**Kick-off: powered prosthetic hand with below-elbow socket**

Limb-fitting clinics want a right hand prosthesis worked by the wearer's own muscle signals, for adults who have lost the hand below the elbow. The clinics fit each arm to its wearer and repair it in their own workshops, so they want to change one finger without sending the hand back. We expect to build 300 a year. It is a premium product.

What it must do:
- Fingers move separately, for pinch, key grip and pointing. Each digit goes from open to shut within 1.5 s, unloaded.
- Carry 15.5 kg like a bag, arm hanging, with no power spent on holding it.
- Lift 1 kg on any one open fingertip.
- Survive 32 N pushing an open fingertip back, 44 N on it sideways, 40 N on the thumb's tip, and 500 N pushed along the forearm.
- The thumb changes between key grip and opposition without help, and survives being forced round by hand.
- The hand goes on and off one-handed, without tools, and never comes off by turning or pulling. It can be turned about the forearm and stays there.

Limits:
- At most 1.2 kg complete.
- Middle fingertip at most 225 mm from the forearm's wrist face; 90 mm across the knuckles without the thumb; forearm at most 55 mm across at the wrist.
- The reference wearer's limb ends 110 mm short of the wrist face.
- The clinics' muscle electrodes measure 27 x 18 x 9.5 mm. Supply is 7.4 V nominal.
- One charge lasts 14 hours with 500 openings and closings. Charging must satisfy IEC 60601-1 for the wearer.

We are a small precision-mechanics shop. Tool money covers only small moulds for pieces that recur in the hand, and our gear hobbing stops at straight teeth.

The designer's answer:

**What loads the fingers**

The hardest demand on a finger isn't the bag. If four fingers share 152 N on a handle about 27 mm below the knuckles, each knuckle sees 38 N x 0.027 m = 1.0 N m. A push on an open fingertip is worse. If the middle joint is coupled to the knuckle, both joints give way together, and in the coupling I settle on below, the middle joint of an open finger turns 1.8 times as fast as the knuckle. The lever is then 78 mm plus 1.8 x 34 mm, about 140 mm, and 32 N makes 4.5 N m. Lifting 1 kg on the middle of the pad, 4 mm further out, takes 1.5 N m. The first has to be held, the second driven.

**Where the drives go**

Motors in the palm with rods to the fingers would keep the fingers slim. But the palm must also take a thumb drive 40 mm long, the board and the wrist's leads, and a clinic would have to uncouple a rod in there to change a finger. I put each motor in the first segment of its own digit. A 10 mm gear motor 30.5 mm long starts 3.15 mm behind the knuckle axis and ends 0.95 mm before the end wall of the short tube, which has 38 mm between its joints. Middle, index and thumb get 43 mm, which takes a motor 35 mm long.

At the knuckle, two mitre gears turn the drive onto a worm. The 25-tooth wheel is keyed to the knuckle block, and the digit walks round it. The alternative, a spur train, can be driven backward and would need a brake or current to hold the bag. This worm's lead angle is atan(0.25 / 3.15) = 4.5°. With its thrust face's drag it holds down to a friction of 0.05, and greased steel on bronze has about 0.08.

The 64:1 motor of little and ring finger gives 0.1 N m rated and 0.17 peak. With 35 % of the work passing mitre gears, worm and bearings, the knuckle gets 0.1 x 25 x 0.35 = 0.88 N m, and 1.49 at peak. The kilogram therefore takes nearly the whole peak as an open short finger starts, and less as it shuts. On middle and index it takes about 1.5 N m, with the finger's own weight and its return spring on top, and 64:1 would just miss it. They have the longer motor, geared 80:1, for 0.21 x 25 x 0.35 = 1.84 N m at peak. The motors are wound for a second's work at a time. The thumb's is as long and geared 91:1, for 1.2 and 2.1 N m.

The wheel is the tight spot. The motor's underside passes 7 mm from the axle, so at mid-width the teeth must end at 6.8 mm. At the 6.25 mm pitch radius, 4.5 N m is 720 N. I make the wheel 4 mm wide in hard phosphor bronze, throat it round the worm, and give the worm a thin thread so that the bronze teeth are the thicker. I estimate 400 MPa at their roots, and 470 at the worst moment of the mesh, against a yield of 550. But the flanks dent at 880 MPa, which 2.5 N m reach; 4.5 make about 1,170. Our hob can't cut a throat, so a slitting cutter mills the gaps and each wheel is lapped to its hardened stainless worm.

**The digit round its drive**

The gear case is split along the digit's middle, so that worm, bushes and wheel are laid in already meshed. Case, tube and distal segment are moulded in PA6-GF30. Five digits in 300 hands need 1,500 pairs of case halves a year, which pays for small moulds. One distal mould serves all five digits, drilled differently for the thumb.

A second motor for the middle joint would find no room. A stiff rod would couple it, but would pass every knock on a curled finger to the worm. I use a 0.9 mm braided tendon that winds on the block's lug as the finger shuts, and a spring that opens the joint. If the tip is knocked shut, the tendon goes slack. Its lever is 5.9 mm at the knuckle and 3.2 mm at the open middle joint, hence the factor of 1.8. In the 32 N case the braid carries 32 x 34 / 3.2 = 340 N; it breaks at 1,400. Fingertips are soft TPU, bonded over a tongue.

**A thumb that can be forced**

The thumb is the same digit with its middle joint pinned at 5°, on an aluminium bracket that swings through 95° about an axis along the hand. Swinging it by hand would save a motor, but the brief wants it done without help. A 12 mm motor with a back-stop drives it through 21 and 54 teeth, at about 220°/s.

Forced round, it would break that gearhead, so the large gear slips between two faces pressed by a disc spring. With 400 N, a 7 mm mean radius and friction of 0.08 to 0.12, it slips at 2 x 400 x 0.007 x 0.08 = 0.45 N m, up to 0.67. The gearhead sees at most 0.67 x 21 / 54 = 0.26 N m and bears 0.3. At the ends of the swing, two pins 10 mm apart land together. If 40 N comes sideways at about 100 mm, each takes about 400 N, as a couple, so that little of it reaches the bearings.

**Chassis and covers**

Base plate, palm frame, bracket and knuckle blocks are milled from 7075. The frame's rear edge butts on the base plate over about 33 x 4.5 mm, so 500 N presses it with only 3.4 MPa and the screws don't carry it. Each knuckle block sits on a tenon of the frame with one M3 screw. The frame, the base and the bridge that holds the thumb's upper bearing are lined up on a mandrel and dowelled as a set, because the thumb's two bearings sit in different pieces.

Moulds for the covers don't pay at 300 a year, and the forearm shell and inner socket differ for every wearer. All are sintered in PA12.

**A wrist that only a button opens**

A bayonet is simple, but turning the hand is exactly what the wearer does all day. I use a 36 mm spigot with nine 4.5 mm balls, which a sprung sleeve holds out in a groove of the forearm's coupling. Three larger balls meet the coupling first and push the sleeve aside, so the hand clicks on. To remove it, the wearer presses a flush button whose wedge lifts the sleeve; I estimate 17 N. Shared evenly, the bag loads each ball with 152 / (9 x sin 50°) = 22 N. Six ball plungers click into 24 flutes, a step every 15°. They press sideways, so they don't push the hand off.

Coupling, lamination ring and shell nest inside 50 mm. The ring is bonded into the shell, and screws hold the coupling in it, so a worn coupling can be changed.

**Power and leads**

Between the wrist and the end of the limb, a tray 55.5 mm long holds two 2,200 mAh cells and their board. It is wired outside the shell and slides in from the elbow end; the inner socket shuts it in. A four-pole coaxial plug carries supply and signals through the turning wrist. Each digit's lead leaves its case beside the knuckle axis, so that its free length hardly changes as the digit moves. The charging socket's break contact cuts off hand and electrodes while a plug is in, and a medical mains unit feeds it.

**Assembly and repair**

Wrist parts go on the base first, then the thumb shaft, its drive, thumb, bridge and frame, the board, the fingers from the middle outward, and the covers. To change a finger, the clinic removes five cover screws, pulls two plugs, the palm switch's and the finger's, and undoes one M3 screw. The tendon is clamped on the finger's own block and comes away with it.

**Check against the brief**

- Closing time: calculated 90° / 90°/s = 1.0 s for a short finger and 80 / 63 = 1.3 s for the thumb, from unloaded motor speed. Geared 80:1, middle and index take 90 / 72 = 1.25 s, which leaves 0.25 s for gear drag and a low battery. Met on paper at 7.4 V; gear drag to be tested. At 6.4 V, where closing ends, the thumb takes 1.46 s before drag, and middle and index 1.45 s, so closing may have to end at a higher voltage.
- Separate digits and powered thumb: met.
- Bag without current: the load is within the strength of drives, at 1.0 of 2.5 N m, frame and wrist, at 22 N a ball. Self-locking under vibration and the socket's hold on the limb are to be tested.
- 1 kg on a fingertip: met by estimate on middle and index, for a second at a time, but not shown on little and ring. On a long finger that is fully open, the kilogram takes about 1.5 N m of the 1.84 at peak. That leaves 0.34 for the finger's own weight and its return spring, which take a few hundredths. On a short finger the lever is 5 mm less and the kilogram takes 1.45 of 1.49, and weight and spring use up the rest. Little and ring finger need a higher ratio in their 30.5 mm motor, or the long tube and motor. The 35 % is an estimate, to be tested.
- 32 N on an open finger: missed. Its 4.5 N m dent the wheel's flanks, which bear 2.5. No finger has an overload clutch, and above about 37 N a tooth begins to bend, or 35 N on the middle of the pad. Before release the wheel needs harder flanks, or the finger a clutch that slips first.
- 44 N sideways: to be tested, above all the bond between tube and case.
- 40 N on the thumb: met by calculation at the stops, but missed at the wheel, where 40 N x 76 mm makes 3.0 N m. It needs the same change; to be tested.
- 500 N along the forearm: met by calculation at the frame, with 3.4 MPa, and the wrist, with 2 MPa under the spigot's end; shell and inner socket are to be tested.
- Forced thumb: met by calculation, 0.26 of 0.3 N m, as long as the clutch's friction stays below 0.12. A disc spring a quarter too strong, as its standard allows, makes 0.33, within the gearhead's peak of 0.45; to be tested.
- Wrist: one-handed by design, and no turn unlocks it, nor a pull, which presses the balls square on the sleeve. It stays put in 15° steps, up to an estimated 1.1 N m; to be tested.
- Mass: I estimate 950 to 1,040 g, which meets 1.2 kg; to be weighed.
- Size: 201 mm to the fingertip, 79 mm across the knuckles, 50 mm at the forearm's wrist. Met.
- Limb, electrodes and 7.4 V: met, with room up to 106 mm from the wrist face, pockets of 27.4 x 18.4 mm and two 3.7 V cells in series.
- One charge: 14 h x 0.06 A plus 500 x 2.6 s x 2.5 A, at the pace of the thumb, is 1.74 Ah of 2.2, before stalls and electrodes. To be tested.
- Charging safety: provided for; to be tested to IEC 60601-1.
- Changing one finger: met.
- Cost: not costed.

The digits' joints have no seals, and the hand isn't waterproof. Wearers must keep it out of water.

design.py (build123d, millimetres) builds the pieces and their assembly, and ends with product, the parts list, where each made piece names the folder of its shop programs. Its other words: bodies: what moves as one, the first standing still; joins: how the copies of a body hold; joints: a tree, each at 0 in the pose drawn; stops: copies that meet at the end of a range; couples: gears, screws, belts and cables; followers: pushed along until they touch; springs: their two ends; cables: drawn only; order: each copy with the way it comes from, and how far; show: about six seconds of the product at work; stands: false if it is held, hung or bolted down; mounted: what a wall, door or bench holds; yearly: how many are made in a year; spec: the ratings, loads, sizes and flows of such a product; drives: what moves each axis; tools: tool points with their payload; tolerances: datums, sizes and fits that matter, by piece. Part 1 of 4:

FILE: design.py
"""Myoelectric right hand with six motors, on a below-elbow socket. x runs to the fingers, y to the thumb, z out of the back of the hand."""

import math
from bisect import bisect
from functools import cache
from itertools import accumulate

from build123d import *


# ---- Layout and pose
AXIS_HEIGHT = 51.5  # wrist axis above the floor
FINGERS = {"little": (95.5, -27.5, 5), "ring": (100.5, -8.5, 6.5), "middle": (106, 10.5, 7), "index": (104, 29.5, 5)}  # knuckle axes
SHORT, LONG = 38, 43  # knuckle to middle joint
REACH = {"little": SHORT, "ring": SHORT, "middle": LONG, "index": LONG, "thumb": LONG}
KNUCKLE_OPEN, KNUCKLE_SHUT = 16, 106
THUMB_AT, THUMB_SHUT, KEY_SWING = 84, 96, 25
THUMB_BEND = 5  # its middle joint is pinned at this angle
MIDDLE_SHUT, TENDON_RATIO = 98, 1.14
MIDDLE_OPEN = MIDDLE_SHUT - TENDON_RATIO * (KNUCKLE_SHUT - KNUCKLE_OPEN)
SWING_AXIS = (17.5, -6)  # y, z
SWING_LATERAL, SWING_RANGE = 7, 95  # the lateral position lies 7 degrees above y
THUMB_X, THUMB_OFFSET = 39.5, 18.5  # thumb knuckle: along the swing axis, and out from it
DRAFT = 0.75

# ---- Digit drive. Origin on the knuckle axis, x along the digit, z to its back
MODULE, PRESSURE_ANGLE, BACKLASH = 0.5, 20, 0.05
WHEEL_TEETH, WHEEL_WIDTH, WHEEL_GAPS = 25, 4, range(3, 14)  # the sector's tooth gaps, counted from x
WHEEL_TIP_R, WHEEL_R, THROAT_R, GAP_FLOOR, ROOT_PLAY = 6.8, 7.2, 5.2, 0.44, 0.1  # the teeth's tips in the throat and at the faces: they pass 0.2 under the motor
NOTCH_R, NOTCH_ANGLE, NOTCH_WIDTH, LINK_TOP, LINK_CHIN, LINK_LEAD_IN = 4.6, 232, 3, -4.1, 7.2, 0.5
WORM_D, WORM_ROOT_D, WORM_LAND, WORM_ANGLE = 7.4, 5, 0.35, 14.5  # a thin, deep thread: the bronze teeth are the thicker, and two of them always bear
WORM_X, WORM_FROM, WORM_TO, THRUST_FACE = -9.4, -2.6, 3.4, (2, 0.2)  # radius and height of the worm's two thrust faces
WORM_LEAD, WHEEL_PITCH_R = math.pi * MODULE, WHEEL_TEETH * MODULE / 2
LEAD_ANGLE = math.degrees(math.atan(MODULE / 2 / (-WORM_X - WHEEL_PITCH_R)))
JOURNAL_D, BUSH_D, BUSH_FLANGE, BUSH_LENGTH, END_PLAY = 3, 4.4, (5.8, 0.6), 1.4, 0.1
MITRE_TEETH, MITRE_FACE, MITRE_HUB_D, MITRE_BACK = 14, 1.5, 5, 6.2  # back face from the apex
MITRE_SOCKET, FLAT_ROOT = 1.2, 0.3  # the bore is round so far into the hub; the shaft's flat begins there, in a radius
MOTOR_D, MOTOR_LENGTH, LONG_MOTOR_LENGTH, MOTOR_Z = 10, 30.5, 35, 12  # the long tubes hold the long motors
SUPPRESSOR, SUPPRESSOR_OFF = (1.6, 3.2, 1.3), 2.5  # a 1206 capacitor on each motor's rear face, so far off its axis
MOTOR_FACE = WORM_X + MITRE_BACK + 0.05  # the mitre gear's thrust bears on this face, not on the shaft
WORM_APEX = MOTOR_Z - END_PLAY  # the worm's gear stands back by the play that the thrust of closing takes up
SHAFT_D, SHAFT_FLAT, SHAFT_LENGTH = 3, 1, 3.6  # the flat lies 1 off the axis
TIP_BUSH, TIP_BUSH_AT = (3, 1.5, 2), 0.5  # outside, bore, length; from the apex. It carries the end of a digit's motor shaft and three quarters of the tooth force
AXLE_D, DOWEL_D, PIN_D, SPRING_PIN_D, ROLLER_PIN_D = 3, 2.5, 2, 1.5, 1
PIN_SLOT = PIN_D + 0.06  # for the solid pins that guide and stop
PRESS = 0.02  # a plain dowel's hole in aluminium is reamed so much under size; the thinner pins that cross a digit hold by a knurl

# ---- Knuckle block
BLOCK_WIDTH, BLOCK_ROUND, BLOCK_TOP, BLOCK_BOTTOM, BLOCK_REAR = 15, 5, -1, -12, -37
BLOCK_NOSE, BLOCK_HEEL = [(-12, BLOCK_BOTTOM), (-3, -6.6), (-7.5, BLOCK_TOP)], (-27.5, 0.6)  # the palm side rises by 0.6 from there to the rear
LUG_R, LUG_WIDTH, LUG_NECK = 5.4, 8.6, (-1.6, -5)
CHANNEL_WIDTH, CHANNEL_FLOOR = 9.8, -3.6
SLOT_WIDTH, SLOT_END, WHEEL_PIN = WHEEL_WIDTH + 0.15, -12.5, (-9.5, -6)
BLOCK_SCREW_X, BLOCK_SCREW_SEAT = -32, -9.8
TENDON_D, TENDON_Y, TENDON_WAY = 0.9, -2.75, (1.5, -6.5, -8.2, -12)  # the way under the wheel pin: width, front, floor, rear
TENDON_CLAMP, CLAMP_DEPTH, CLAMP_GAP = (-17.5, -1), 5.8, 0.35
LEAD_D, LEAD_NOTCH = 1.2, (1.5, -13, -16.5, -2.8)  # it holds the motor lead in the channel's wall: width, x outside and inside, floor

# ---- Gear case and proximal tube
CASE_R, CASE_WIDTH, CASE_SEAM, CASE_FLOOR, CASE_CHEEK_R, CASE_BEVEL = 20, 16, 4.5, -2, 4.5, 0.8
NOSE_WIDTH, NOSE_END, MOUTH_X = 9.4, -5, -6.4  # the nose seats the worm's outer bush, which takes the thrust of opening
NOSE_TOE, NOSE_ROOT = (-13, -6.2), -18  # x, z of its lowest rear edge, and x where its buttress meets the case's floor
CASE_SCREW, CASE_HEEL = (-16, 2.4), (-12, -8.5)  # the heel lands on the block with the digit open
LEAD_SLOT = ((2.9, 7.6), (2.1, 5), 1.8)  # ends and width: it passes the lead's plug
COLLAR_END, COLLAR_BOTTOM, COLLAR_WALL, COLLAR_SCREW, COLLAR_SCREW_HEAD = 11.5, 1, 1.2, (7.8, 4.6), 1.41
SOCKET_END = COLLAR_END - 1.3
LATCH_WINDOW, LATCH_WIDTH, LATCH_BARB = (7.9, 9.7), 4.4, 0.25  # on the back of the collar, which stretches over the barb
TUBE_WIDTH, TUBE_BOTTOM, TUBE_WALL, TUBE_END_WALL = 13.4, 3.7, 1.25, 2.5
TAG_POCKET = (7, 8, 1.2)  # in the end wall, for the motor's tags and lead
JOINT_Z, HEAD_R, HEAD_WIDTH, HEAD_CHIN, HEAD_SLOT = 10.5, 7.2, 10, 2.8, 4.2  # middle joint
ROLLER_D, ROLLER_LENGTH, ROLLER_AT = 2.4, 3.8, (-8.45, -5.4)  # from the middle joint
SPRING_ANCHOR = (4.8, 37)  # radius and angle about the middle joint

# ---- Distal segment and tips. Rows: x, y0, y1, z0, z1, fullness
DISC_R, DISC_WIDTH, DISC_BEVEL, FORK_WIDTH, FORK_END, DISTAL_END = 6.8, 14.8, 0.6, 10.5, 7.5, 26
DISTAL_ROWS = [(0, -7, 7, -6.3, 6, (6, 9), 0), (7.5, -7, 7, -6.1, 5.7, (5, 8), 0), (14, -5.7, 5.7, -5.3, 5.3, 3.5), (DISTAL_END, -4.9, 4.9, -4.8, 4.8, 2.8)]
SPRING_SLOT_END, SPRING_SLOT_FLOOR, SPRING_PIN, TENDON_PIN = 23.8, -2.8, (22, 1.4), (5, -3.3)
TENDON_PAD = (1.5 * PIN_D, 13.2, 0.3)  # radius, width and bevel: it fills the fork's lower corners round the tendon pin
THUMB_SCREWS, FILLER_PILOT = [(12.5, 1.4), (17.5, 1.4)], 1.6  # the screws form their thread in the filler too
TONGUE = (8, 4, 3.6)
TIP_ROWS = [(DISTAL_END, -4.9, 4.9, -4.8, 4.8, 2.8), (31, -5, 5, -5.2, 5.1, 2.6), (36, -4.9, 4.9, -6, 2.9, 2.4), (43.5, -4.7, 4.7, -7, -0.6, 2.4)]
THUMB_TIP_ROWS = [(DISTAL_END, -4.9, 4.9, -4.8, 4.8, 2.8), (31, -5, 5, -5, 4, 2.6), (36, -5.1, 5.1, -5, 3.2, 2.4), (43, -5, 5, -4.6, 2.6, 2.4)]
TIP_PAD, THUMB_PAD = (38, -5.7, -4), (37.5, -3.9, 28)  # x, z and slope of the flat pad
TIP_NAIL, THUMB_NAIL = (37.5, -0.5, 12), (35, 2.8, 9)  # and of the nail's root
SPRING_D, SPRING_WIRE = 3.7, 0.45

# ---- Thumb bracket, in the frame of the thumb's knuckle
BRACKET_BACK, BRACKET_SPINE, BRACKET_ARM_END, BRACKET_ARM_WIDTH, BRACKET_BLOCK_BOTTOM = -24, -20.6, -13, 11, -13
BRACKET_FOOT, BRACKET_TOP, BRACKET_BOSS = (16, 20.5), (-21, -16.5), (4.2, 1)
STOP_PIN_R, STOP_PIN_ANGLES, STOP_PIN_OUT, STOP_PIN_HOLE, STOP_SLOT = 5, (225, 45), 2.1, 4.5, 2.3  # two pins face each other across the swing axis; they stand out of the foot and run in slots of the rotator housing
LINK_SCREW_SEAT, LEAD_GROOVE = 6, [(-11.5, -8.6), (-18.5, -8.6), (-22.4, CHANNEL_FLOOR)]  # three points of the groove for the motor lead
GUARD_Y = (8.3, 10)
GUARD = [(BRACKET_BACK, CHANNEL_FLOOR), (-1.5, CHANNEL_FLOOR), (-1.5, 15), (-19, 15), (BRACKET_BACK, 5)]
GUARD_HOLES, GUARD_HOLE_D = [(-17.5, 1.4), (-11.5, 1.4), (-5.5, 1.4), (-14, 8), (-6.5, 8.5)], 4

# ---- Thumb rotator and chassis. Points are y, z
BASE_R, BASE_T, LOBE_R, BAND_CORNER = 23.3, 7.5, 15.4, (10.2, -19.5)
BASE_LUG = (27, 14, 18, 20)  # width, underside, top, end
FRAME_SCREWS, FRAME_SCREW_X = (-9, 0, 9), 15
GEAR_TEETH, PINION_TEETH, GEAR_X, GEAR_WIDTH, PINION_WIDTH = 54, 21, 8.8, 2.5, 3.1
CLUTCH_D, CLUTCH_BORE, CLUTCH_FLAT, CLUTCH_WASHER_T, CLUTCH_HEIGHT = 16, 8, 3.2, 0.8, 0.72  # the last is the pressed disc spring's
CLUTCH_SHOULDER, CLUTCH_PLAY = GEAR_X + GEAR_WIDTH + CLUTCH_WASHER_T + CLUTCH_HEIGHT, 0.1
ROTATOR_D, ROTATOR_LENGTH, ROTATOR_WAY = 12, 40, 8  # the gear motor, and the hole for its shaft
ROTATOR_ANGLE, ROTATOR_SHOULDER, ROTATOR_FACE = 155, 11.9, 12.7  # the motor is bonded in, against a ring between these two
ROTATOR_AT = tuple(c + (GEAR_TEETH + PINION_TEETH) * MODULE / 2 * f(math.radians(ROTATOR_ANGLE)) for c, f in zip(SWING_AXIS, (math.cos, math.sin)))
HOUSING_FLANGE, HOUSING_ROOF, HOUSING_TOP, HOUSING_END, HOUSING_BOSS_R = 11.5, 16.7, 18.5, 37, 7.3
HOUSING_SCREWS, HOUSING_DOWELS, CLUTCH_ROOM_R = [(1.5, -14.6), (-9, -6.2)], [(-4, -12.5), (-10, 6)], 12
LOBE_TAPER = (5, 30, -135, 75)  # height and angle of the slope round the housing's lobe, and the arc that it runs along
HOUSING_FOOT = [(2, 9.2), (-13.4, 9.2), (-13.4, 2.9), *((ROTATOR_AT[0] - HOUSING_BOSS_R - 0.2, z) for z in (2.9, -3.4)), (-13.4, -3.4), (-13.4, -8.2), (-6.5, -14.5), (1, -18), (12, -17)]  # with a bay for the wrist cable
PALM_SCREW, PALM_SCREW_PAD = (33, 1.8), -8.6  # x, y; z of the pad
THUMB_SHAFT_D, THUMB_SEAT_D, THUMB_SEAT_FLAT = 5, 4, 1.5
FRAME_UNDER, FRAME_TOP, BOARD_Z, BOARD_T = 9.5, 14, 16, 1.2
TENON = (-36.5, -21)  # from the knuckle axis
FRAME_WINDOW, THUMB_LEAD_HOLE = (43, -11.5, 34, 13), (31, 17.8)  # x, y, length, width
BRIDGE_X, BRIDGE_T, BRIDGE_Y, BRIDGE_SCREWS, BRIDGE_HOLE = 61.5, 5, (10.5, 31), (14, 27), (2.9, 5.2, 1.5)  # the holes in the frame are wide, so that the bridge can be lined up before it is dowelled
BASE_DOWELS, BRIDGE_DOWELS = [(10.5, y) for y in (-10.5, 10.5)], [(BRIDGE_X + BRIDGE_T / 2, y) for y in (18.5, 22.5)]  # x, y: they set the frame on the base, and the bridge on the frame
FRAME_DOWEL_LENGTH, BASE_DOWEL_OUT, BRIDGE_DOWEL_HOLE = 10, 1.5, 7  # those in the base stand out, to be drawn for service
MAGNET, SENSOR, SENSOR_GAP, SENSOR_SINK = (6, AXLE_D, 2), (4, 4, 2), 0.8, 0.5  # the swing's angle sensor lies in a groove of the bridge, beside the magnet on the pivot
BOARD_OUTLINE = [(21.5, -15), (44, -21.5), (73, -21.5), (73, 23.5), (44, 23.5), (21.5, 16)]
BOARD_SCREWS = [(24.5, -3), (25, 12.5), (69.5, -18), (69.5, 20)]
PLUGS = {"little": (69.5, -10.5), "ring": (69.5, -3), "middle": (69.5, 4.5), "index": (69.5, 12), "thumb": (49, 20), "rotator": (55, -7.6), "switch": (50, -14), "wrist": (36, -11.5), "angle": (48, -8.5)}  # the last four face down

# ---- Covers. Rows: x, y0, y1, z0, z1, fullness above and below, widest line
SEAM_Z, SEAM_GROOVE, COVER_WALL, COVER_START = 4, 0.5, 1.6, 0.5
PALM_ROWS = [(COVER_START, -25.1, 25.4, -25, 24.9, (2, 2.25), SEAM_Z), (8, -25.1, 25.6, -24.6, 24.5, (2, 2.25), SEAM_Z), (15, -25.6, 26.3, -21, 23.3, (2.05, 2.3), SEAM_Z),
             (22, -26.8, 27.3, -18, 23.6, (2.1, 2.4), SEAM_Z),
             (33, -29.5, 29.5, -13, 25, (2.3, 2.6), SEAM_Z), (47, -33.2, 33.5, -8, 27, (2.6, 3), SEAM_Z), (61, -36.3, 37, -5.2, 28.2, (3, 3.5), SEAM_Z),
             (78, -37.8, 39.6, -3.6, 29.6, (3.3, 4), SEAM_Z), (114, -37.8, 39.8, -3, 29.6, (3.3, 4), SEAM_Z)]
HOOD_BLEND, HOOD_GAP, HOOD_LIP, HOOD_FLARE = (68, 97), 0.7, 5.5, 0.9  # the knuckle hoods grow out of the back over this length; the index's flares over its lead
PALM_EDGE_Y, THUMB_BAY, THUMB_EDGE = 6.6, (8.8, 67), SEAM_Z + 0.8  # z and x up to which the back cover is cut away for the thumb, and its edge from there on
COVER_BOSSES = [(50, -24.6), (57, 28.5)]
WRIST_SCREW_X, WRIST_SCREWS, WRIST_SCREW_SEAT = 5, (213, 40), 24.2  # angles from y
WRIST_SCREW_BOSS = 7  # inside the back cover, from its wall down to the base plate
SWITCH_X, SWITCH_ANGLE, SWITCH_SEAT, SWITCH_BODY = 13, 231, 21, (4.4, 8.6, 4)
DRAIN_X, DRAIN_ANGLE = 7, 248
SEAM_NOTCH = (7, 1.3)  # length and width: the seam opens toward the wrist, and shows the base plate
BUTTON_AT, BUTTON_SIZE, BUTTON_TRAVEL, BUTTON_PLAY, BUTTON_SUNK = (56, 1), (18, 13), 0.25, 0.4, 0.5

# ---- Wrist, along its own z, which is the hand's x
PILOT = (30, 1.5)
FLANGE_D, FLANGE_T, NECK_D, NECK_END, SPIGOT_D, SPIGOT_END, SPIGOT_BORE, WEB_Z = 47, 2.5, 38, -7.5, 36, -27.8, 29, -1.5
BALLS, BALL_D, BALL_Z, LEAD_BALLS, LEAD_BALL_D = 9, 4.5, -17, 3, 5.5  # the balls that lock, and the larger ones that run ahead of them
BALL_R, SEAL_Z, SEAL_CORD = (SPIGOT_BORE + BALL_D) / 2, -12.5, 1.5
CAGE_R, CAGE_T, CAGE_Z, CAGE_WRAP, CAGE_HOLES = 17.63, 0.3, (-23.5, -14.2), 357, {BALL_D: 4.35, LEAD_BALL_D: 5.25}  # inside radius
WRIST_BOLT_R, SCREW_WAY = 9, 5.8  # the spigot's screws pass through the sleeve's floor
SLEEVE_TOP, SLEEVE_FLOOR, SLEEVE_END, SLEEVE_BORE, SLEEVE_NOSE_R, SLEEVE_LAND, SLEEVE_CONE = -4.9, -19, -21.9, 24, 12.4, 0.7, 30  # the land reaches so far past the locking balls
GUIDE_Z, SLEEVE_TRAVEL = -9.5, 3.3
RELEASE_Z, RELEASE_D, RELEASE_HEAD, RELEASE_STROKE, RELEASE_IDLE = -4.5, 5, (7, 3), 3, 0.2  # the button lies flush in the gap at the back of the wrist
RELEASE_NOTCH, RELEASE_PIN, RELEASE_PIN_HOLE = (14, 19.2), (2.8, 17), 7.3  # width and floor of the flange's notch; x, y of the pin that keeps the button in and upright
WINDOW_WIDTH, WINDOW_Z, WINDOW_RAMP = 6.5, (-11, -6.5), 0.8  # in the sleeve, for the button's wedge
RING_FACE, RING_LIP, RING_D, RING_END, COUPLING_D, COUPLING_FLOOR = -8.5, (47.5, 1.2), 45, -33.5, 41.5, (-29.5, -28)
HUB_D, HUB_TOP, HUB_PILOT, HUB_RECESS = 26.4, -22.3, (10.5, 1.3), (12, -25.5)  # the coaxial plug's collar lies in the recess
DETENTS, FLUTE_D, FLUTE_R, FLUTE_END = 24, 2.5, 13.8, -23.6  # flutes along the spigot's bore
PLUNGERS, PLUNGER_Z, PLUNGER_D, PLUNGER_HOLE = 6, -25.2, 4, 5
COAX_SEAT_D, COAX_PIN_D, COUPLING_MOUTH = 8, 5, (0.8, 1.6)

# ---- Forearm. Rows as above
SHELL_WALL, SHELL_FACE, SHELL_END = 3, RING_FACE - RING_LIP[1], -205
FOREARM_ROWS = [(-262, -33, 37, -48, 30, 2), (-205, -36, 39, -51, 34, 2), (-165, -36, 39, -51.5, 35.5, 2), (-120, -35, 38, -46.5, 36.5, 2), (-85, -33, 35, -41, 34, 2),
                (-50, -31, 31, -35, 30, 2), (-26, -28, 28, -30, 27, 2), (SHELL_FACE, -25, 25, -25, 25, 2)]
ELBOW_CUP = 38
STUMP_ROWS = [(-210, -32.6, 35.6, -47.5, 30.5, 2), (-185, -32.6, 35.6, -47.5, 30.5, 2), (-158, -32.5, 35.5, -47, 30.3, 2), (-140, -29, 31, -36, 23, 2), (-110, -20, 21, -25, 13.5, 2)]
STUMP_WALL, STUMP_DOME = 4.4, 15
TRIM_LINE = [(-170, 50), (-178, 30), (-200, 13), (-230, 3), (-270, -2)]  # x, y of the opening for the upper arm
SOCKET_SCREWS, SOCKET_SCREW_SEAT, SOCKET_GRIP = [(-166, 237), (-198, 244), (-199, 146), (-160, -20)], 8, 2  # x, angle from y
CHARGE_AT, POWER_AT, PORT_AT = (-59, -10), (-70.5, -2), (-89, -8)  # x, angle from y
CHARGE_SEAT, POWER_SEAT, PORT_SEAT, PORT_D, PORT_WALL, BONDED_WALL = 12.4, 8.4, 27, 22, 2.2, 5
CHARGE_D, POWER_D, NECK_PLAY = 8, 6, 0.3
CELL, CELL_AT, CELL_PLAY = (51.5, 40, 10), (-82, 1.5, -3.5), 0.5  # they lie on each other on the tray's floor, and can swell toward its open side
TRAY_WALL, TRAY_DEPTH, RAIL_Y, RAIL_T, RAIL_GRIP, RAIL_PLAY = 1.5, 14, -5, 2, 2.5, 0.3
TRAY = (CELL[0] + 2 * (CELL_PLAY + TRAY_WALL), CELL[1] + 2 * (CELL_PLAY + TRAY_WALL))
BATTERY_BOARD, BATTERY_BOARD_AT = (52, 30), (CELL_AT[0], 8, CELL_AT[2])  # it faces the port
BATTERY_SCREWS = [(-15, 0), (22, 0)]  # in the board's own frame, like its plugs
BATTERY_PLUGS = {"cells": (-9, 10.2), "wrist": (-9, -10.2), "charge": (21.5, 9.5), "switch": (21.5, -9.5), "thermistor": (4, 11.5), "signals": (4, -11.5), "upper": (-22, -7), "lower": (-22, 7)}
ELECTRODE, ELECTRODE_X = (27, 18, 9.5), -133

UP = (Align.CENTER, Align.CENTER, Align.MIN)
DOWN = (Align.CENTER, Align.CENTER, Align.MAX)


# ---- Lofted bodies

def section(x, y0, y1, z0, z1, n, mid, slope, side):
    """The outline across X at x: y0 to y1 wide at height mid, z0 to z1 high. n: 2 an ellipse, 3 full, 6 nearly square; (above, below) if they differ. Both halves lean in from mid by slope, the draft."""
    y, half, edges = (y0 + y1) / 2, (y1 - y0) / 2, []
    for high, power in zip((z1 - mid, z0 - mid), n if isinstance(n, tuple) else (n, n)):
        if abs(high) < 1e-6:
            edges.append(Edge.make_line((x, y1, mid), (x, y0, mid)))
            continue
        lean = min(slope * abs(high), 0.6 * half)
        turns = [k * math.pi / 400 for k in range(401)]
        rise = [abs(math.sin(t)) ** (2 / power) if 0 < k < 400 else 0 for k, t in enumerate(turns)]
        fine = [Vector(x, y + (half - lean * r) * math.copysign(abs(math.cos(t)) ** (2 / power), math.cos(t)), mid + high * r) for t, r in zip(turns, rise)]
        run = [0, *accumulate((b - a).length for a, b in zip(fine, fine[1:]))]
        spots = [(bisect(run, s := run[-1] * k / 12) - 1, s) for k in range(1, 12)]
        points = [fine[0], *(fine[i] + (fine[i + 1] - fine[i]) * ((s - run[i]) / (run[i + 1] - run[i])) for i, s in spots), fine[-1]]
        ways = [Vector(0, -lean, way * high).normalized() * (run[-1] / 12) for way in (1, -1)]
        edges.append(Edge.make_spline(points, ways, parameters=list(range(13)), scale=False))
    return Wire([edges[side < 0], Edge.make_line((x, y0, mid), (x, y1, mid))] if side else edges)


def rounded(s, depth, how):
    """Rows that close the end s over depth: a "dome", a barrel about "y" or "z" (which narrows at its tip, for draft), or "flat" with an edge of that radius."""
    x, y0, y1, z0, z1, n, mid = s
    y, out = (y0 + y1) / 2, []
    for f in (0.12, 0.2, 0.3, 0.4, 0.5, 0.6, 0.7, 0.8, 0.87, 0.93, 0.97, 0.99, 1):
        fy, fz = {"dome": (f, f), "y": (1, f), "z": (f, 1 - (1 - f) ** 4 * 1.3), "flat": (1, 1)}[how]
        edge = abs(depth) * (1 - f) * (how == "flat")
        out.append((x + depth * (1 - math.sqrt(1 - f * f)), y + (y0 - y) * fy + edge, y + (y1 - y) * fy - edge, mid + (z0 - mid) * fz + edge, mid + (z1 - mid) * fz - edge, n, mid))
    return out


def even(rows):
    """Rows at even steps, on curves that pass through the given ones and never overshoot them: a loft through uneven sections bulges."""
    flat = [(*r[:5], *(r[5] if isinstance(r[5], tuple) else (r[5], r[5])), r[6]) for r in rows]
    steps = [math.hypot(b[0] - a[0], max(abs(v - u) for u, v in zip(a[1:5], b[1:5]))) for a, b in zip(flat, flat[1:])]
    rates = [[(v - u) / h for u, v in zip(a, b)] for a, b, h in zip(flat, flat[1:], steps)]
    slopes = [rates[0], *([2 * p * q / (p + q) if p * q > 0 else 0 for p, q in zip(a, b)] for a, b in zip(rates, rates[1:])), rates[-1]]
    out, count = [], min(max(round(sum(steps) / 15), 20), 40)
    for i in range(count):
        s, k = i * sum(steps) / (count - 1), 0
        while k < len(steps) - 1 and s > steps[k]:
            s, k = s - steps[k], k + 1
        t, h = s / steps[k], steps[k]
        r = [(1 + 2 * t) * (1 - t) ** 2 * a + t * (1 - t) ** 2 * h * p + t * t * (3 - 2 * t) * b + t * t * (t - 1) * h * q for a, b, p, q in zip(flat[k], flat[k + 1], slopes[k], slopes[k + 1])]
        out.append((*r[:5], (r[5], r[6]), r[7]))
    return out


def laid(rows, wall, start, end, past):
    rows = [(*r[:5], r[5] if len(r) > 5 else 2.5, r[6] if len(r) > 6 else (r[3] + r[4]) / 2) for r in rows]
    if wall:
        slope = lambda k, i: (rows[min(k + 1, len(rows) - 1)][i] - rows[max(k - 1, 0)][i]) / (rows[min(k + 1, len(rows) - 1)][0] - rows[max(k - 1, 0)][0])
        rows = [(r[0], *(r[i] + wall * math.hypot(1, slope(k, i)) * (1 if i % 2 else -1) for i in range(1, 5)), *r[5:]) for k, r in enumerate(rows)]
    for way, how in ((1, start), (-1, end)):
        first, rest = (rows[0], rows[1:]) if way > 0 else (rows[-1], rows[-2::-1])
        first = (first[0] + way * (wall if how else -past * bool(wall)), *first[1:])
        rows = ((rounded(first, way * max(how[0] - wall, 1), how[1]) if how else [first]) + rest)[::way]
    return even(rows)


def body(rows, wall=0.0, start=None, end=None, side=0, past=1.0, draft=1.5, at=Plane.XY):
    """A smooth solid along X through rows (x, y0, y1, z0, z1, n, mid); n and mid may be left off; mid = z0 (a flat bottom) is for solid bodies with square or dome ends only.
    start, end: (depth, "dome", "y", "z" or "flat") closes that end inside the first or last x, round or with an edge radius, and the next row lies further in than depth; None cuts it square and leaves it open.
    With wall: the room inside, which runs past an open end. side: 1 or -1 gives only what lies above or below mid; a room then reaches 1 past it, so that a half shell is the one less the other. at: where X, Y and Z lie."""
    rows = [(*r[:6], r[6] - side * bool(wall)) for r in laid(rows, wall, start, end, past)]
    near = [(rows[max(k - 1, 0)], rows[min(k + 1, len(rows) - 1)]) for k in range(len(rows))]
    steep = [min(math.hypot(1, max(abs(b[1] - a[1]), abs(b[2] - a[2])) / (b[0] - a[0])), 4) for a, b in near]
    return Solid.make_loft([at * section(*r, math.tan(math.radians(draft)) * s, side) for r, s in zip(rows, steep)])


# ---- Shared features

def polar(radius, angle):
    return radius * math.cos(math.radians(angle)), radius * math.sin(math.radians(angle))


def side(y=0.0):
    """The plane of a side view at y: its points are x, z, and it faces -y."""
    return Plane.XZ.offset(-y)


def across(x):
    """The plane across the hand at x: its points are y, z."""
    return Plane.YZ.offset(x)


def rod(d, start, end):
    way = Vector(end) - Vector(start)
    return Solid.make_cylinder(d / 2, way.length, Plane(start, z_dir=way))


def cross_hole(d, at, y0=-12, y1=12):
    return rod(d, (at[0], y0, at[1]), (at[0], y1, at[1]))


def turned(outline):
    """A solid of revolution about z from radius, z points."""
    return Solid.revolve(Face(Wire.make_polygon([(r, 0, z) for r, z in outline])), 360, Axis.Z)


def two_circles(a, ra, b, rb):
    """Two circles and what lies between their common tangents."""
    way = math.degrees(math.atan2(b[1] - a[1], b[0] - a[0]))
    spread = math.degrees(math.acos((ra - rb) / math.dist(a, b)))
    touch = lambda centre, r, angle: tuple(c + v for c, v in zip(centre, polar(r, angle)))
    with BuildSketch(mode=Mode.PRIVATE) as outline:
        with BuildLine():
            near = ThreePointArc(*(touch(a, ra, angle) for angle in (way + spread, way + 180, way - spread)))
            far = ThreePointArc(*(touch(b, rb, angle) for angle in (way - spread, way, way + spread)))
            Line(near @ 1, far @ 0)
            Line(far @ 1, near @ 0)
        make_face()
    return outline.sketch


def blended(sketch, radius=3.2):
    """The outline with its inside corners rounded for the cutter."""
    face = sketch.face()
    inside = [v for v in face.outer_wire().vertices() if sum(face.is_inside(Vector(v) + Vector(*polar(0.02, a))) for a in range(0, 360, 4)) > 47]
    return face.fillet_2d(radius, inside) if inside else face


def arch(x, width, bottom, corner):
    """The section of a digit at x: round about the motor above, flat below."""
    r = width / 2
    with BuildSketch(across(x), mode=Mode.PRIVATE) as outline:
        with BuildLine():
            FilletPolyline((-r, MOTOR_Z), (-r, bottom), (r, bottom), (r, MOTOR_Z), radius=corner)
            ThreePointArc((r, MOTOR_Z), (0, MOTOR_Z + r), (-r, MOTOR_Z))
        make_face()
    return outline.sketch


def drafted_arch(x0, x1, width, bottom, corner):
    lean = (x1 - x0) * math.tan(math.radians(DRAFT))
    return Solid.make_loft([arch(x0, width, bottom, corner).wire(), arch(x1, width - 2 * lean, bottom + lean, corner - lean).wire()], ruled=True)


def drafted_box(plane, width, height, depth, draft=DRAFT):
    """A box that stands on the plane and narrows away from it."""
    lean = 2 * depth * math.tan(math.radians(draft))
    return Solid.make_loft([Wire.make_rect(width, height, plane), Wire.make_rect(width - lean, height - lean, plane.offset(depth))], ruled=True)


def gap_flank(teeth):
    """One involute flank of a tooth gap that lies about +x, from the root to beyond the tip."""
    pitch_r, pressure = teeth * MODULE / 2, math.radians(PRESSURE_ANGLE)
    base_r, involute = pitch_r * math.cos(pressure), lambda a: math.tan(a) - a
    width = math.pi / 2 * MODULE + BACKLASH
    half = lambda r: width / 2 / pitch_r - involute(pressure) + involute(math.acos(min(base_r / r, 1)))
    radii = (pitch_r - 1.25 * MODULE, max(base_r, pitch_r - 0.7 * MODULE), pitch_r + 0.2 * MODULE, pitch_r + 1.2 * MODULE)
    return [(r * math.cos(half(r)), r * math.sin(half(r))) for r in radii]


def tooth_gap(teeth):
    left = gap_flank(teeth)
    right, beyond = [(x, -y) for x, y in left], (left[-1][0] + MODULE, 0)
    return Wire([Edge.make_line(right[0], left[0]), Edge.make_line(*left[:2]), Edge.make_three_point_arc(*left[1:]), Edge.make_line(left[-1], beyond),
                 Edge.make_line(beyond, right[-1]), Edge.make_three_point_arc(*right[:0:-1]), Edge.make_line(right[1], right[0])])


def flatted(d, flat):
    """The section of a shaft with a flat toward +x."""
    with BuildSketch(mode=Mode.PRIVATE) as outline:
        Circle(d / 2)
        split(bisect_by=Plane.YZ.offset(flat), keep=Keep.BOTTOM)
    return outline.sketch


# ---- Digit drive

def tongue(width, length):
    """The link's tongue, or the wheel's notch for it."""
    with BuildSketch(mode=Mode.PRIVATE) as outline:
        with Locations(polar(NOTCH_R + length / 2, NOTCH_ANGLE)):
            SlotCenterToCenter(length, width, rotation=NOTCH_ANGLE)
    return outline.sketch


def wheel_outline():
    """The blank: the sector for the teeth, a plain front and the notch."""
    front_r, first, last = LUG_R - 0.1, *(WHEEL_GAPS[k] * 360 / WHEEL_TEETH for k in (0, -1))
    with BuildSketch(mode=Mode.PRIVATE) as outline:
        with BuildLine():
            teeth = CenterArc((0, 0), WHEEL_R, first, last - first)
            front = CenterArc((0, 0), front_r, NOTCH_ANGLE, 365 - NOTCH_ANGLE)
            Polyline(teeth @ 1, polar(WHEEL_TIP_R - 0.2, NOTCH_ANGLE), front @ 0)
            Line(front @ 1, teeth @ 0)
        make_face()
        add(tongue(NOTCH_WIDTH, 4), mode=Mode.SUBTRACT)
    return outline.sketch


def thread_half(r):
    """Half the thickness of the worm's thread at a radius."""
    return WORM_LAND / 2 + (WORM_D / 2 - r) * math.tan(math.radians(WORM_ANGLE))


def wheel_gap(z):
    """The section at z of a tooth gap about +x: what the worm's thread sweeps as the wheel rolls past it, with backlash and a floor below its tip."""
    reach = lambda r: -WORM_X - math.sqrt(r * r - z * z)  # from the wheel's axis to the worm's radius r
    twist = lambda r: MODULE / 2 * math.asin(z / r)
    floor, tip = reach(WORM_D / 2 + ROOT_PLAY), WHEEL_TIP_R + THROAT_R - math.sqrt(THROAT_R ** 2 - z * z)
    flank = [WORM_D / 2 - k * (WORM_D / 2 - abs(z)) / 100 for k in range(100)]

    def edge(radius, way):
        roll = lambda x: abs(math.acos(x / radius) - math.sqrt(radius ** 2 - x * x) / WHEEL_PITCH_R)
        swept = [(thread_half(r) + BACKLASH / 2 + way * twist(r)) / WHEEL_PITCH_R + roll(reach(r)) for r in flank if reach(r) <= radius]
        return (*polar(radius, way * math.degrees(max([GAP_FLOOR / 2 / radius + way * twist(WORM_D / 2) / WHEEL_PITCH_R, *swept]))), z)

    radii = [floor + (tip - floor) * k / 6 for k in range(8)]
    left, right = ([edge(radius, way) for radius in radii] for way in (1, -1))
    return Wire([Edge.make_line(right[0], left[0]), Edge.make_spline(left, parameters=list(range(8))), Edge.make_line(left[-1], right[-1]), Edge.make_spline(right[::-1], parameters=list(range(8)))])


def make_worm_wheel():
    """Lies flat: its x and y are the block's x and z. It is throated, and each tooth wraps the worm over its whole width."""
    # The gaps are milled with a slitting cutter and lapped in with the worm, where a hob of the worm's form would generate them
    gap = Solid.make_loft([wheel_gap(WHEEL_WIDTH * k / 5.5) for k in range(-3, 4)])
    with BuildPart() as wheel:
        extrude(wheel_outline(), amount=WHEEL_WIDTH / 2, both=True)
        Torus(WHEEL_TIP_R - 0.005 + THROAT_R, THROAT_R, mode=Mode.SUBTRACT)
        add([Rot(0, 0, k * 360 / WHEEL_TEETH) * gap for k in WHEEL_GAPS], mode=Mode.SUBTRACT)
        Hole(AXLE_D / 2 + 0.01)
    return wheel.part


def make_wheel_link():
    """Keys the wheel to the block. Lies flat like the wheel and is bonded into it; its tail stands out of the gear case and leads both into the block's slot."""
    rear, half = SLOT_END + 0.03, NOTCH_WIDTH / 2 - 0.02
    flank = lambda reach, way: tuple(a + b for a, b in zip(polar(reach, NOTCH_ANGLE), polar(half, NOTCH_ANGLE + 90 * way)))
    shoulder = flank((LINK_TOP - flank(0, -1)[1]) / math.sin(math.radians(NOTCH_ANGLE)), -1)
    with BuildPart() as link:
        with BuildSketch():
            with BuildLine():
                nose = ThreePointArc(flank(NOTCH_R, -1), polar(NOTCH_R - half, NOTCH_ANGLE), flank(NOTCH_R, 1))
                Polyline(nose @ 1, flank(LINK_CHIN, 1), (BLOCK_NOSE[0][0], BLOCK_BOTTOM + 0.2), (rear, BLOCK_BOTTOM + 0.2), (rear, LINK_TOP))
                FilletPolyline((rear, LINK_TOP), shoulder, nose @ 0, radius=1.4)
            make_face()
        extrude(amount=WHEEL_WIDTH / 2, both=True)
        chamfer(link.faces().sort_by(Axis.X)[0].edges().filter_by(Axis.Y), LINK_LEAD_IN)
        with Locations(WHEEL_PIN):
            Hole(PIN_D / 2 + 0.01)
    return link.part


def worm_outline():
    """The inner journal runs on into the mitre gear without a shoulder."""
    tip_r, edge_r, journal, (thrust_r, step) = WORM_D / 2, WORM_ROOT_D / 2 + 0.4, JOURNAL_D / 2 - 0.015, THRUST_FACE
    low, high, rear, front = NOSE_END + 0.2, WORM_APEX - MITRE_BACK + 3.3, WORM_FROM + step, WORM_TO - step
    return [(0, low), (journal - 0.2, low), (journal, low + 0.2), (journal, WORM_FROM), (thrust_r, WORM_FROM), (thrust_r, rear), (edge_r, rear), (tip_r, rear + 0.3), (tip_r, front - 0.3),
            (edge_r, front), (thrust_r, front), (thrust_r, WORM_TO), (journal, WORM_TO), (journal, high - 0.2), (journal - 0.2, high), (0, high)]


def worm_groove():
    """Radius, z corners of the groove where it crosses +x."""
    half, root, out = lambda r: WORM_LEAD / 2 - thread_half(r), WORM_ROOT_D / 2, WORM_D / 2 + 0.1
    return [(root, -half(root)), (out, -half(out)), (out, half(out)), (root, half(root))]


WORM_FLAT = (SHAFT_FLAT - 0.01, WORM_APEX - MITRE_BACK + MITRE_SOCKET)  # how far off the axis, and from which height on


def make_worm():
    # The thread is polished after hardening, where a thread grinder would finish it
    groove = Face(Wire.make_polygon([(r, 0, z) for r, z in worm_groove()]))
    one_turn = Solid.sweep(groove, Wire([Edge.make_helix(WORM_LEAD, WORM_LEAD, WORM_ROOT_D / 2)]), is_frenet=True)
    with BuildPart() as worm:
        add(turned(worm_outline()), rotation=(0, 0, 100))
        for k in range(-3, 3):
            add(Pos(0, 0, k * WORM_LEAD) * one_turn, mode=Mode.SUBTRACT)
        with BuildSketch(side()):
            with Locations(WORM_FLAT):
                RectangleRounded(2, 5, FLAT_ROOT, align=Align.MIN)
        extrude(amount=2, both=True, mode=Mode.SUBTRACT)
    return worm.part


def bush_outline():
    flange_r, flange_t, bore = BUSH_FLANGE[0] / 2, BUSH_FLANGE[1], JOURNAL_D / 2
    return [(bore, 0), (flange_r, 0), (flange_r, flange_t), (BUSH_D / 2, flange_t), (BUSH_D / 2, flange_t + BUSH_LENGTH - 0.2), (BUSH_D / 2 - 0.2, flange_t + BUSH_LENGTH), (bore, flange_t + BUSH_LENGTH)]


def make_worm_bush():
    with BuildPart() as bush:
        add(turned(bush_outline()))
    return bush.part


def make_mitre_gear():
    """The apex of its pitch cone is the origin; a tooth gap lies toward +x."""
    pitch_r, lean = MITRE_TEETH * MODULE / 2, math.sqrt(0.5)
    inner = 1 - MITRE_FACE * lean / pitch_r
    tip, root = (pitch_r + MODULE * lean, pitch_r - MODULE * lean), (pitch_r - 1.35 * MODULE * lean, pitch_r + 1.35 * MODULE * lean)
    back_cone = Plane((0, 0, 2 * pitch_r), x_dir=(lean, 0, -lean), z_dir=(lean, 0, lean))
    section = back_cone * tooth_gap(MITRE_TEETH / lean)
    gap = Solid.make_loft([scale(section, k, about=(0, 0, 0), mode=Mode.PRIVATE).wire() for k in (inner - 0.05, 1.05)], ruled=True)
    with BuildPart() as gear:
        add(turned([(0, root[1] * inner), (root[0] * inner, root[1] * inner), (tip[0] * inner, tip[1] * inner), tip, (MITRE_HUB_D / 2, 2 * pitch_r - MITRE_HUB_D / 2),
                    (MITRE_HUB_D / 2, MITRE_BACK), (0, MITRE_BACK)]))
        add([Rot(0, 0, k * 360 / MITRE_TEETH) * gap for k in range(MITRE_TEETH)], mode=Mode.SUBTRACT)
        with BuildPart(mode=Mode.SUBTRACT):
            Cylinder(SHAFT_D / 2 + 0.01, MITRE_BACK, align=UP)
            with BuildSketch(side()):  # the key, whose end stops on the shaft; its chamfer clears the flat's root
                key, end = SHAFT_FLAT + 0.01, MITRE_BACK - MITRE_SOCKET
                Polygon((key, 0), (SHAFT_D, 0), (SHAFT_D, end), (key + FLAT_ROOT, end), (key, end - FLAT_ROOT), align=None)
            extrude(amount=SHAFT_D, both=True, mode=Mode.SUBTRACT)
    return gear.part


def make_gear_motor(length, d=MOTOR_D):
    """Front face at z = 0, shaft toward +z."""
    with BuildPart() as motor:
        Cylinder(d / 2, length, align=DOWN)
        chamfer(motor.edges().filter_by(GeomType.CIRCLE), 0.3)
        Cylinder(SHAFT_D / 2 + 0.02, 4, align=DOWN, mode=Mode.SUBTRACT)
    return motor.part


def make_motor_shaft(length, flat_from, journal=0):
    with BuildPart() as shaft:
        with Locations((0, 0, -3.95)):
            Cylinder(SHAFT_D / 2 - 0.01, 3.95 + flat_from, align=UP)
        extrude(flatted(SHAFT_D - 0.02, SHAFT_FLAT - 0.01), amount=length)
        if journal:
            Cylinder(TIP_BUSH[1] / 2 - 0.02, journal, align=UP)
    return shaft.part


# ---- Knuckle

def lugs(chin=BLOCK_NOSE[1]):
    """The fork round the knuckle axis, before it is slotted."""
    with BuildPart(mode=Mode.PRIVATE) as fork:
        with BuildSketch(side()):
            Circle(LUG_R)
            Polygon((-LUG_R, 0), (-LUG_R, CHANNEL_FLOOR), (-7, -5), chin, LUG_NECK, (0, 0), align=None)
        extrude(amount=LUG_WIDTH / 2, both=True)
    return fork.part


def wheel_seat():
    """Slot for the wheel, and the holes for axle and pin."""
    return [Solid.make_box(20, SLOT_WIDTH, 22, Plane((SLOT_END, -SLOT_WIDTH / 2, -15))), cross_hole(AXLE_D - PRESS, (0, 0), y1=7), cross_hole(PIN_D, WHEEL_PIN)]


def digit_point(x, z, angle):
    """Where a point of a digit that is flexed by the angle lies on its block."""
    return tuple(a + b for a, b in zip(polar(x, -angle), polar(z, 90 - angle)))


def shut_stop():
    """The facet on the block's nose that the heads of the collar screws land on."""
    return [digit_point(COLLAR_SCREW[0] + dx, COLLAR_BOTTOM - COLLAR_SCREW_HEAD - 0.02, KNUCKLE_SHUT) for dx in (0.4, -0.8)]


def lead_notch():
    """The ends of the slanted notch's middle line."""
    _, outside, inside, _ = LEAD_NOTCH
    return (outside, BLOCK_WIDTH / 2), (inside, CHANNEL_WIDTH / 2 - 0.3)


def tendon_way():
    """x, z under the cutter's middle: down in front of the wheel pin, under it, and up to the clamp."""
    _, front, floor, rear = TENDON_WAY
    return [(front, floor + 2), (WHEEL_PIN[0] + 1.2, floor), (rear + 1, floor), (TENDON_CLAMP[0] + 2.8, CHANNEL_FLOOR)]


def make_knuckle_block():
    heel_x, heel = BLOCK_HEEL
    with BuildPart() as block:
        with BuildSketch(across(BLOCK_REAR)) as section:
            with Locations((0, BLOCK_BOTTOM)):
                Rectangle(BLOCK_WIDTH, BLOCK_TOP - BLOCK_BOTTOM, align=(Align.CENTER, Align.MIN))
            fillet(section.vertices().group_by(Axis.Y)[0], BLOCK_ROUND)
            with Locations((0, CHANNEL_FLOOR)):
                Rectangle(CHANNEL_WIDTH, 5, align=(Align.CENTER, Align.MIN), mode=Mode.SUBTRACT)
        extrude(amount=-BLOCK_REAR)
        with BuildSketch(side()):
            Polygon((BLOCK_REAR, BLOCK_BOTTOM + heel), (heel_x, BLOCK_BOTTOM + heel), (heel_x + heel, BLOCK_BOTTOM), BLOCK_NOSE[0], *shut_stop(), BLOCK_NOSE[2], (BLOCK_REAR + 2.5, BLOCK_TOP), (BLOCK_REAR, -6), align=None)
        extrude(amount=BLOCK_WIDTH, both=True, mode=Mode.INTERSECT)
        add(lugs(shut_stop()[1]))
        add(wheel_seat(), mode=Mode.SUBTRACT)
        with BuildSketch(side(TENDON_Y)):  # the tendon's way
            r, (front, *under, clamp) = TENDON_WAY[0] / 2, tendon_way()
            Polygon((front[0] + r, 0), *((x + r, z) for x, z in (front, under[0])), *((x - r, z) for x, z in (under[1], clamp)), (clamp[0] - r, 0), align=None)
        extrude(amount=r, both=True, mode=Mode.SUBTRACT)
        with BuildSketch(Plane.XY.offset(LEAD_NOTCH[3])):
            outside, inside = (Vector(at) for at in lead_notch())
            SlotCenterPoint((outside + inside) / 2, outside + (outside - inside) * 0.3, LEAD_NOTCH[0])
        extrude(amount=3, mode=Mode.SUBTRACT)
        add(rod(2.5, (*TENDON_CLAMP, CHANNEL_FLOOR), (*TENDON_CLAMP, CHANNEL_FLOOR - CLAMP_DEPTH)), mode=Mode.SUBTRACT)
        with Locations(Location((BLOCK_SCREW_X, 0, BLOCK_BOTTOM), (180, 0, 0))):
            CounterBoreHole(1.6, 3.1, BLOCK_SCREW_SEAT - BLOCK_BOTTOM)
    return block.part

@cache
def case_outside():
    """The +y half of the knuckle dome, with the nose for the worm's outer bush and the spigot for the tube."""
    half = CASE_WIDTH / 2
    with BuildPart(mode=Mode.PRIVATE) as case:
        with BuildSketch():
            with BuildLine():
                Polyline((CASE_R - half, half), (0, half), (0, 0), (CASE_R, 0))
                RadiusArc((CASE_R, 0), (CASE_R - half, half), -half)
            make_face()
        revolve(axis=Axis.Y)
        with BuildSketch(side()):
            rear, front = (digit_point(x, BLOCK_TOP - 0.05, -KNUCKLE_OPEN) for x in CASE_HEEL)
            Polygon((-25, CASE_FLOOR), (rear[0], CASE_FLOOR), rear, front, (front[0] + 1, CASE_FLOOR), (0, CASE_FLOOR), (0, 0), (CASE_SEAM, 0), (CASE_SEAM, 25), (-25, 25), align=None)
            Circle(CASE_CHEEK_R)
        extrude(amount=-half - 1, taper=DRAFT, mode=Mode.INTERSECT)
        with BuildPart(mode=Mode.SUBTRACT):  # the bevel that marks the seam with the collar
            with Locations((CASE_SEAM, 0, 0)):
                Box(CASE_BEVEL, 2 * CASE_WIDTH, 3 * CASE_R, align=(Align.MAX, Align.CENTER, Align.CENTER))
            add(Solid.make_loft([arch(CASE_SEAM - back, CASE_WIDTH - 2 * (CASE_BEVEL - back) + 0.1, -CASE_R, 1).wire() for back in (CASE_BEVEL, 0)], ruled=True), mode=Mode.SUBTRACT)
        with BuildSketch(side()):  # the nose and its buttress; with the digit open, the slope of its sole lies parallel to the floor of the block's channel
            slope_x = MOUTH_X - (NOSE_END - NOSE_TOE[1]) / math.tan(math.radians(KNUCKLE_OPEN))
            Polygon((NOSE_ROOT, 0), (NOSE_ROOT, CASE_FLOOR), NOSE_TOE, (slope_x, NOSE_TOE[1]), (MOUTH_X, NOSE_END), (MOUTH_X, 0), align=None)
        extrude(amount=-NOSE_WIDTH / 2, taper=DRAFT)
        with BuildPart() as spigot:
            add(drafted_arch(CASE_SEAM - 1, SOCKET_END, CASE_WIDTH - 2 * COLLAR_WALL - 0.1, COLLAR_BOTTOM + COLLAR_WALL + 0.05, 1))
            add(drafted_box(Plane((SOCKET_END - 10.1, 0, COLLAR_BOTTOM + COLLAR_WALL + 10.15), z_dir=(0, 1, 0), x_dir=(1, 0, 0)), 20, 20, half), mode=Mode.INTERSECT)
        with BuildPart() as barb:  # latches in the collar's window
            (rear, front), r = LATCH_WINDOW, half - COLLAR_WALL
            with Locations(Location((0, 0, MOTOR_Z), (0, 90, 0))):
                add(turned([(0, rear), (r + LATCH_BARB, rear), (r + LATCH_BARB, rear + 0.4), (r - 0.2, front - 0.1), (0, front - 0.1)]))
            add(drafted_box(Plane((rear + 2.1, 0, MOTOR_Z + r), z_dir=(0, 1, 0), x_dir=(1, 0, 0)), 4, 2, LATCH_WIDTH / 2 - 0.25), mode=Mode.INTERSECT)
    return case.part


@cache
def case_room():
    """What the core forms in the +y half."""
    lug_half, (tip_d, _, tip_length) = LUG_WIDTH / 2 + 0.2, TIP_BUSH
    low, high = WORM_FROM - END_PLAY - BUSH_FLANGE[1], WORM_TO + END_PLAY + BUSH_FLANGE[1]
    seat, flange, worm, hub, gear = BUSH_D / 2 + 0.01, BUSH_FLANGE[0] / 2 + 0.2, WORM_D / 2 + 0.2, MITRE_HUB_D / 2 + 0.3, 4.15
    step = WORM_APEX - MITRE_BACK - 0.25
    with BuildPart(mode=Mode.PRIVATE) as room:
        with Locations((WORM_X, 0, 0)):
            add(turned([(0, -7), (seat, -7), (seat, low), (flange, low), (worm, WORM_FROM + 0.3), (worm, WORM_TO), (flange, high), (seat, high), (seat, step), (hub, step), (hub, step + 1.45),
                        (gear, step + 2.75), (gear, MOTOR_Z - 2.6), (hub + 0.3, MOTOR_Z - 1.2), (0, MOTOR_Z - 1.2)]))
        with Locations(Location((0, 0, MOTOR_Z), (0, 90, 0))):
            end, lip = WORM_X + TIP_BUSH_AT, WORM_X + TIP_BUSH_AT + tip_length - 0.6
            add(turned([(0, end - 0.3), (1, end - 0.3), (1, end), (tip_d / 2 + 0.02, end), (tip_d / 2 + 0.02, lip), (hub + 0.3, lip), (gear, lip + 0.7), (gear, MOTOR_FACE - 0.1), (MOTOR_D / 2 + 0.02, MOTOR_FACE),
                        (MOTOR_D / 2 + 0.02, 12), (0, 12)]))
        with BuildSketch(side()):  # lugs and tendon, and the mouth that the block's neck swings in
            Circle(LUG_R + TENDON_D + 0.25)
            Polygon((MOUTH_X, -7), (6, -7), (6, 0.5), (MOUTH_X, 0.5), align=None)
        extrude(amount=-lug_half, taper=DRAFT)
        with BuildSketch(side()):
            Circle(WHEEL_R + 0.25)
        extrude(amount=-WHEEL_WIDTH / 2 - 0.3)
        with BuildSketch(side()):  # way for tendon and motor lead
            Polygon((MOTOR_FACE, 4.9), (12, 4.9), (12, 10), (MOTOR_FACE, 10), align=None)
        extrude(amount=-3.5, taper=DRAFT)
        with BuildSketch(side()):
            top, bottom, width = LEAD_SLOT
            SlotCenterPoint((Vector(top) + Vector(bottom)) / 2, top, width)
        extrude(amount=-12, mode=Mode.ADD)
    return room.part


def case_half(outside, screw_hole):
    with BuildPart(mode=Mode.PRIVATE) as half:
        add(outside)
        add([case_room(), screw_hole], mode=Mode.SUBTRACT)
    return half.part


def case_counterbore():
    return Solid.make_cone(1.8, 1.9, 6, Plane((CASE_SCREW[0], 2.5, CASE_SCREW[1]), z_dir=(0, 1, 0)))


def case_drilled_holes():
    x, y = COLLAR_SCREW
    return [cross_hole(AXLE_D + 0.03, (0, 0)), rod(1.3, (x, y, 0), (x, y, 7))]


def make_gear_case_a():
    with BuildPart() as case:
        add(case_half(case_outside() - case_counterbore(), cross_hole(1.9, CASE_SCREW, 0)))
        add(case_drilled_holes(), mode=Mode.SUBTRACT)
    return case.part


def make_gear_case_b():
    with BuildPart() as case:
        add(case_half(case_outside(), cross_hole(1.3, CASE_SCREW, 0, 4.8)))
        add(case_drilled_holes(), mode=Mode.SUBTRACT)
        mirror(about=Plane.XZ, mode=Mode.REPLACE)
    return case.part


# ---- Proximal tube

def tube_holes(reach):
    """Diameter and x, z of the cross holes: joint pin, spring anchor, roller pin."""
    at = lambda dx, dz: (reach + dx, JOINT_Z + dz)
    return [(PIN_D + 0.1, at(0, 0)), (SPRING_PIN_D, at(*polar(*SPRING_ANCHOR))), (ROLLER_PIN_D, at(*ROLLER_AT))]


@cache
def tube_outside(reach):
    end, lean = reach - HEAD_R, math.tan(math.radians(DRAFT))
    shrink = (end - COLLAR_END) * lean
    with BuildPart(mode=Mode.PRIVATE) as tube:
        add(drafted_arch(CASE_SEAM, COLLAR_END, CASE_WIDTH, COLLAR_BOTTOM, 1.6))
        chamfer(tube.faces().sort_by(Axis.X)[-1].edges(), 0.5)
        add(drafted_arch(COLLAR_END, end, TUBE_WIDTH, TUBE_BOTTOM, 2.6))
        with BuildPart():  # head of the middle joint
            add(drafted_arch(end, reach + HEAD_R + 1, TUBE_WIDTH - 2 * shrink, TUBE_BOTTOM + shrink, 2))
            add(drafted_box(Plane((end, 0, JOINT_Z), z_dir=(1, 0, 0), x_dir=(0, 1, 0)), HEAD_WIDTH + 0.15, 20, 2 * HEAD_R + 1), mode=Mode.INTERSECT)
            with BuildSketch(side()):
                with BuildLine(Location((reach, JOINT_Z))):
                    Polyline(polar(HEAD_R, 65), (-1, 8.2), (-HEAD_R, 8.6), (-HEAD_R, -HEAD_CHIN - 0.1), polar(HEAD_CHIN, -89))
                    ThreePointArc(polar(HEAD_CHIN, -89), polar(HEAD_CHIN, -72), polar(HEAD_CHIN, -55))
                    Line(polar(HEAD_CHIN, -55), polar(HEAD_R, 8))
                    ThreePointArc(polar(HEAD_R, 8), polar(HEAD_R, 35), polar(HEAD_R, 65))
                make_face()
            extrude(amount=HEAD_WIDTH, both=True, mode=Mode.INTERSECT)
        for x, bottom, top in ((end, 0, JOINT_Z + 4.6), (reach + 0.5, 0, 22), (end - TUBE_END_WALL - 0.4, 0, 7.6)):  # slot for spring, tendon and roller
            add(drafted_box(Plane((x, 0, (bottom + top) / 2), z_dir=(1, 0, 0), x_dir=(0, 1, 0)), HEAD_SLOT - 0.2 + 2 * (x - end) * lean, top - bottom, 20, -DRAFT), mode=Mode.SUBTRACT)
    return tube.part


@cache
def tube_room(reach):
    with BuildPart(mode=Mode.PRIVATE) as room:
        add(drafted_arch(CASE_SEAM - 1, SOCKET_END, CASE_WIDTH - 2 * COLLAR_WALL + 0.05, COLLAR_BOTTOM + COLLAR_WALL - 0.03, 1))
        add(drafted_arch(SOCKET_END, reach - HEAD_R - TUBE_END_WALL, TUBE_WIDTH - 2 * TUBE_WALL + 0.05, TUBE_BOTTOM + TUBE_WALL, 1.4))
        add(drafted_box(Plane((CASE_SEAM - 1, 0, 1.4), z_dir=(1, 0, 0), x_dir=(0, 1, 0)), LUG_WIDTH + 0.5, 3, LUG_R + 1.8 - CASE_SEAM))  # the lugs pass here
        add(drafted_box(Plane((reach - HEAD_R - TUBE_END_WALL, 0, MOTOR_Z - 1), z_dir=(1, 0, 0), x_dir=(0, 1, 0)), *TAG_POCKET))
    return room.part


def latch_window():
    rear, front = LATCH_WINDOW
    return drafted_box(Plane(((rear + front) / 2, 0, MOTOR_Z + 5.5)), front - rear, LATCH_WIDTH, 14.5, -DRAFT)


def make_tube(reach):
    x, y = COLLAR_SCREW
    with BuildPart() as tube:
        add(tube_outside(reach))
        add([tube_room(reach), latch_window()], mode=Mode.SUBTRACT)
        add([cross_hole(d, at) for d, at in tube_holes(reach)], mode=Mode.SUBTRACT)
        add([rod(1.9, (x, s * y, 0), (x, s * y, 3)) for s in (1, -1)], mode=Mode.SUBTRACT)
    return tube.part


def make_short_tube():
    return make_tube(SHORT)


def make_long_tube():
    return make_tube(LONG)


def roller_outline():
    return [(ROLLER_PIN_D / 2 + 0.05, -ROLLER_LENGTH / 2), (ROLLER_D / 2, -ROLLER_LENGTH / 2), (ROLLER_D / 2, ROLLER_LENGTH / 2), (ROLLER_PIN_D / 2 + 0.05, ROLLER_LENGTH / 2)]


def make_tendon_roller():
    with BuildPart() as roller:
        add(turned(roller_outline()))
    return roller.part


# ---- Distal segment and tips

def distal_holes():
    """Diameter and x, z: joint pin, tendon pin and spring pin."""
    return [(PIN_D, (0, 0)), (PIN_D, TENDON_PIN), (SPRING_PIN_D, SPRING_PIN)]


def thumb_distal_holes():
    """Diameter and x, z: joint pin, the lock pin that passes through the tube's spring anchor, and the two screws."""
    return [(PIN_D, (0, 0)), (SPRING_PIN_D, polar(SPRING_ANCHOR[0], SPRING_ANCHOR[1] + THUMB_BEND)), *((SPRING_PIN_D, at) for at in THUMB_SCREWS)]


def both_ways(x, length, width, height, draft=DRAFT):
    """A box from x on, widest at the parting z = 0."""
    return [drafted_box(Plane((x + length / 2, 0, 0), x_dir=(1, 0, 0), z_dir=(0, 0, s)), length, width, height / 2, draft) for s in (1, -1)]


def spring_slot():
    return drafted_box(Plane(((FORK_END + SPRING_SLOT_END) / 2 - 1, 0, SPRING_SLOT_FLOOR)), SPRING_SLOT_END - FORK_END + 2, HEAD_SLOT, 12, -DRAFT)


@cache
def distal_moulding():
    with BuildPart(mode=Mode.PRIVATE) as distal:
        add(cross_hole(2 * DISC_R, (0, 0), -DISC_WIDTH / 2 - 0.05, DISC_WIDTH / 2 + 0.05))
        chamfer(distal.edges().filter_by(GeomType.CIRCLE), DISC_BEVEL)
        with BuildPart(mode=Mode.INTERSECT):
            add(both_ways(-8, 16, DISC_WIDTH, 16))
        add(body(DISTAL_ROWS))
        with BuildPart() as pad:
            r, width, bevel = TENDON_PAD
            add(cross_hole(2 * r, TENDON_PIN, -width / 2, width / 2))
            chamfer(pad.edges().filter_by(GeomType.CIRCLE), bevel)
        add(both_ways(DISTAL_END - 1, TONGUE[0] + 1, *TONGUE[1:]))
        add([*both_ways(-10, 10 + FORK_END, FORK_WIDTH, 16, -DRAFT), spring_slot()], mode=Mode.SUBTRACT)
    return distal.part
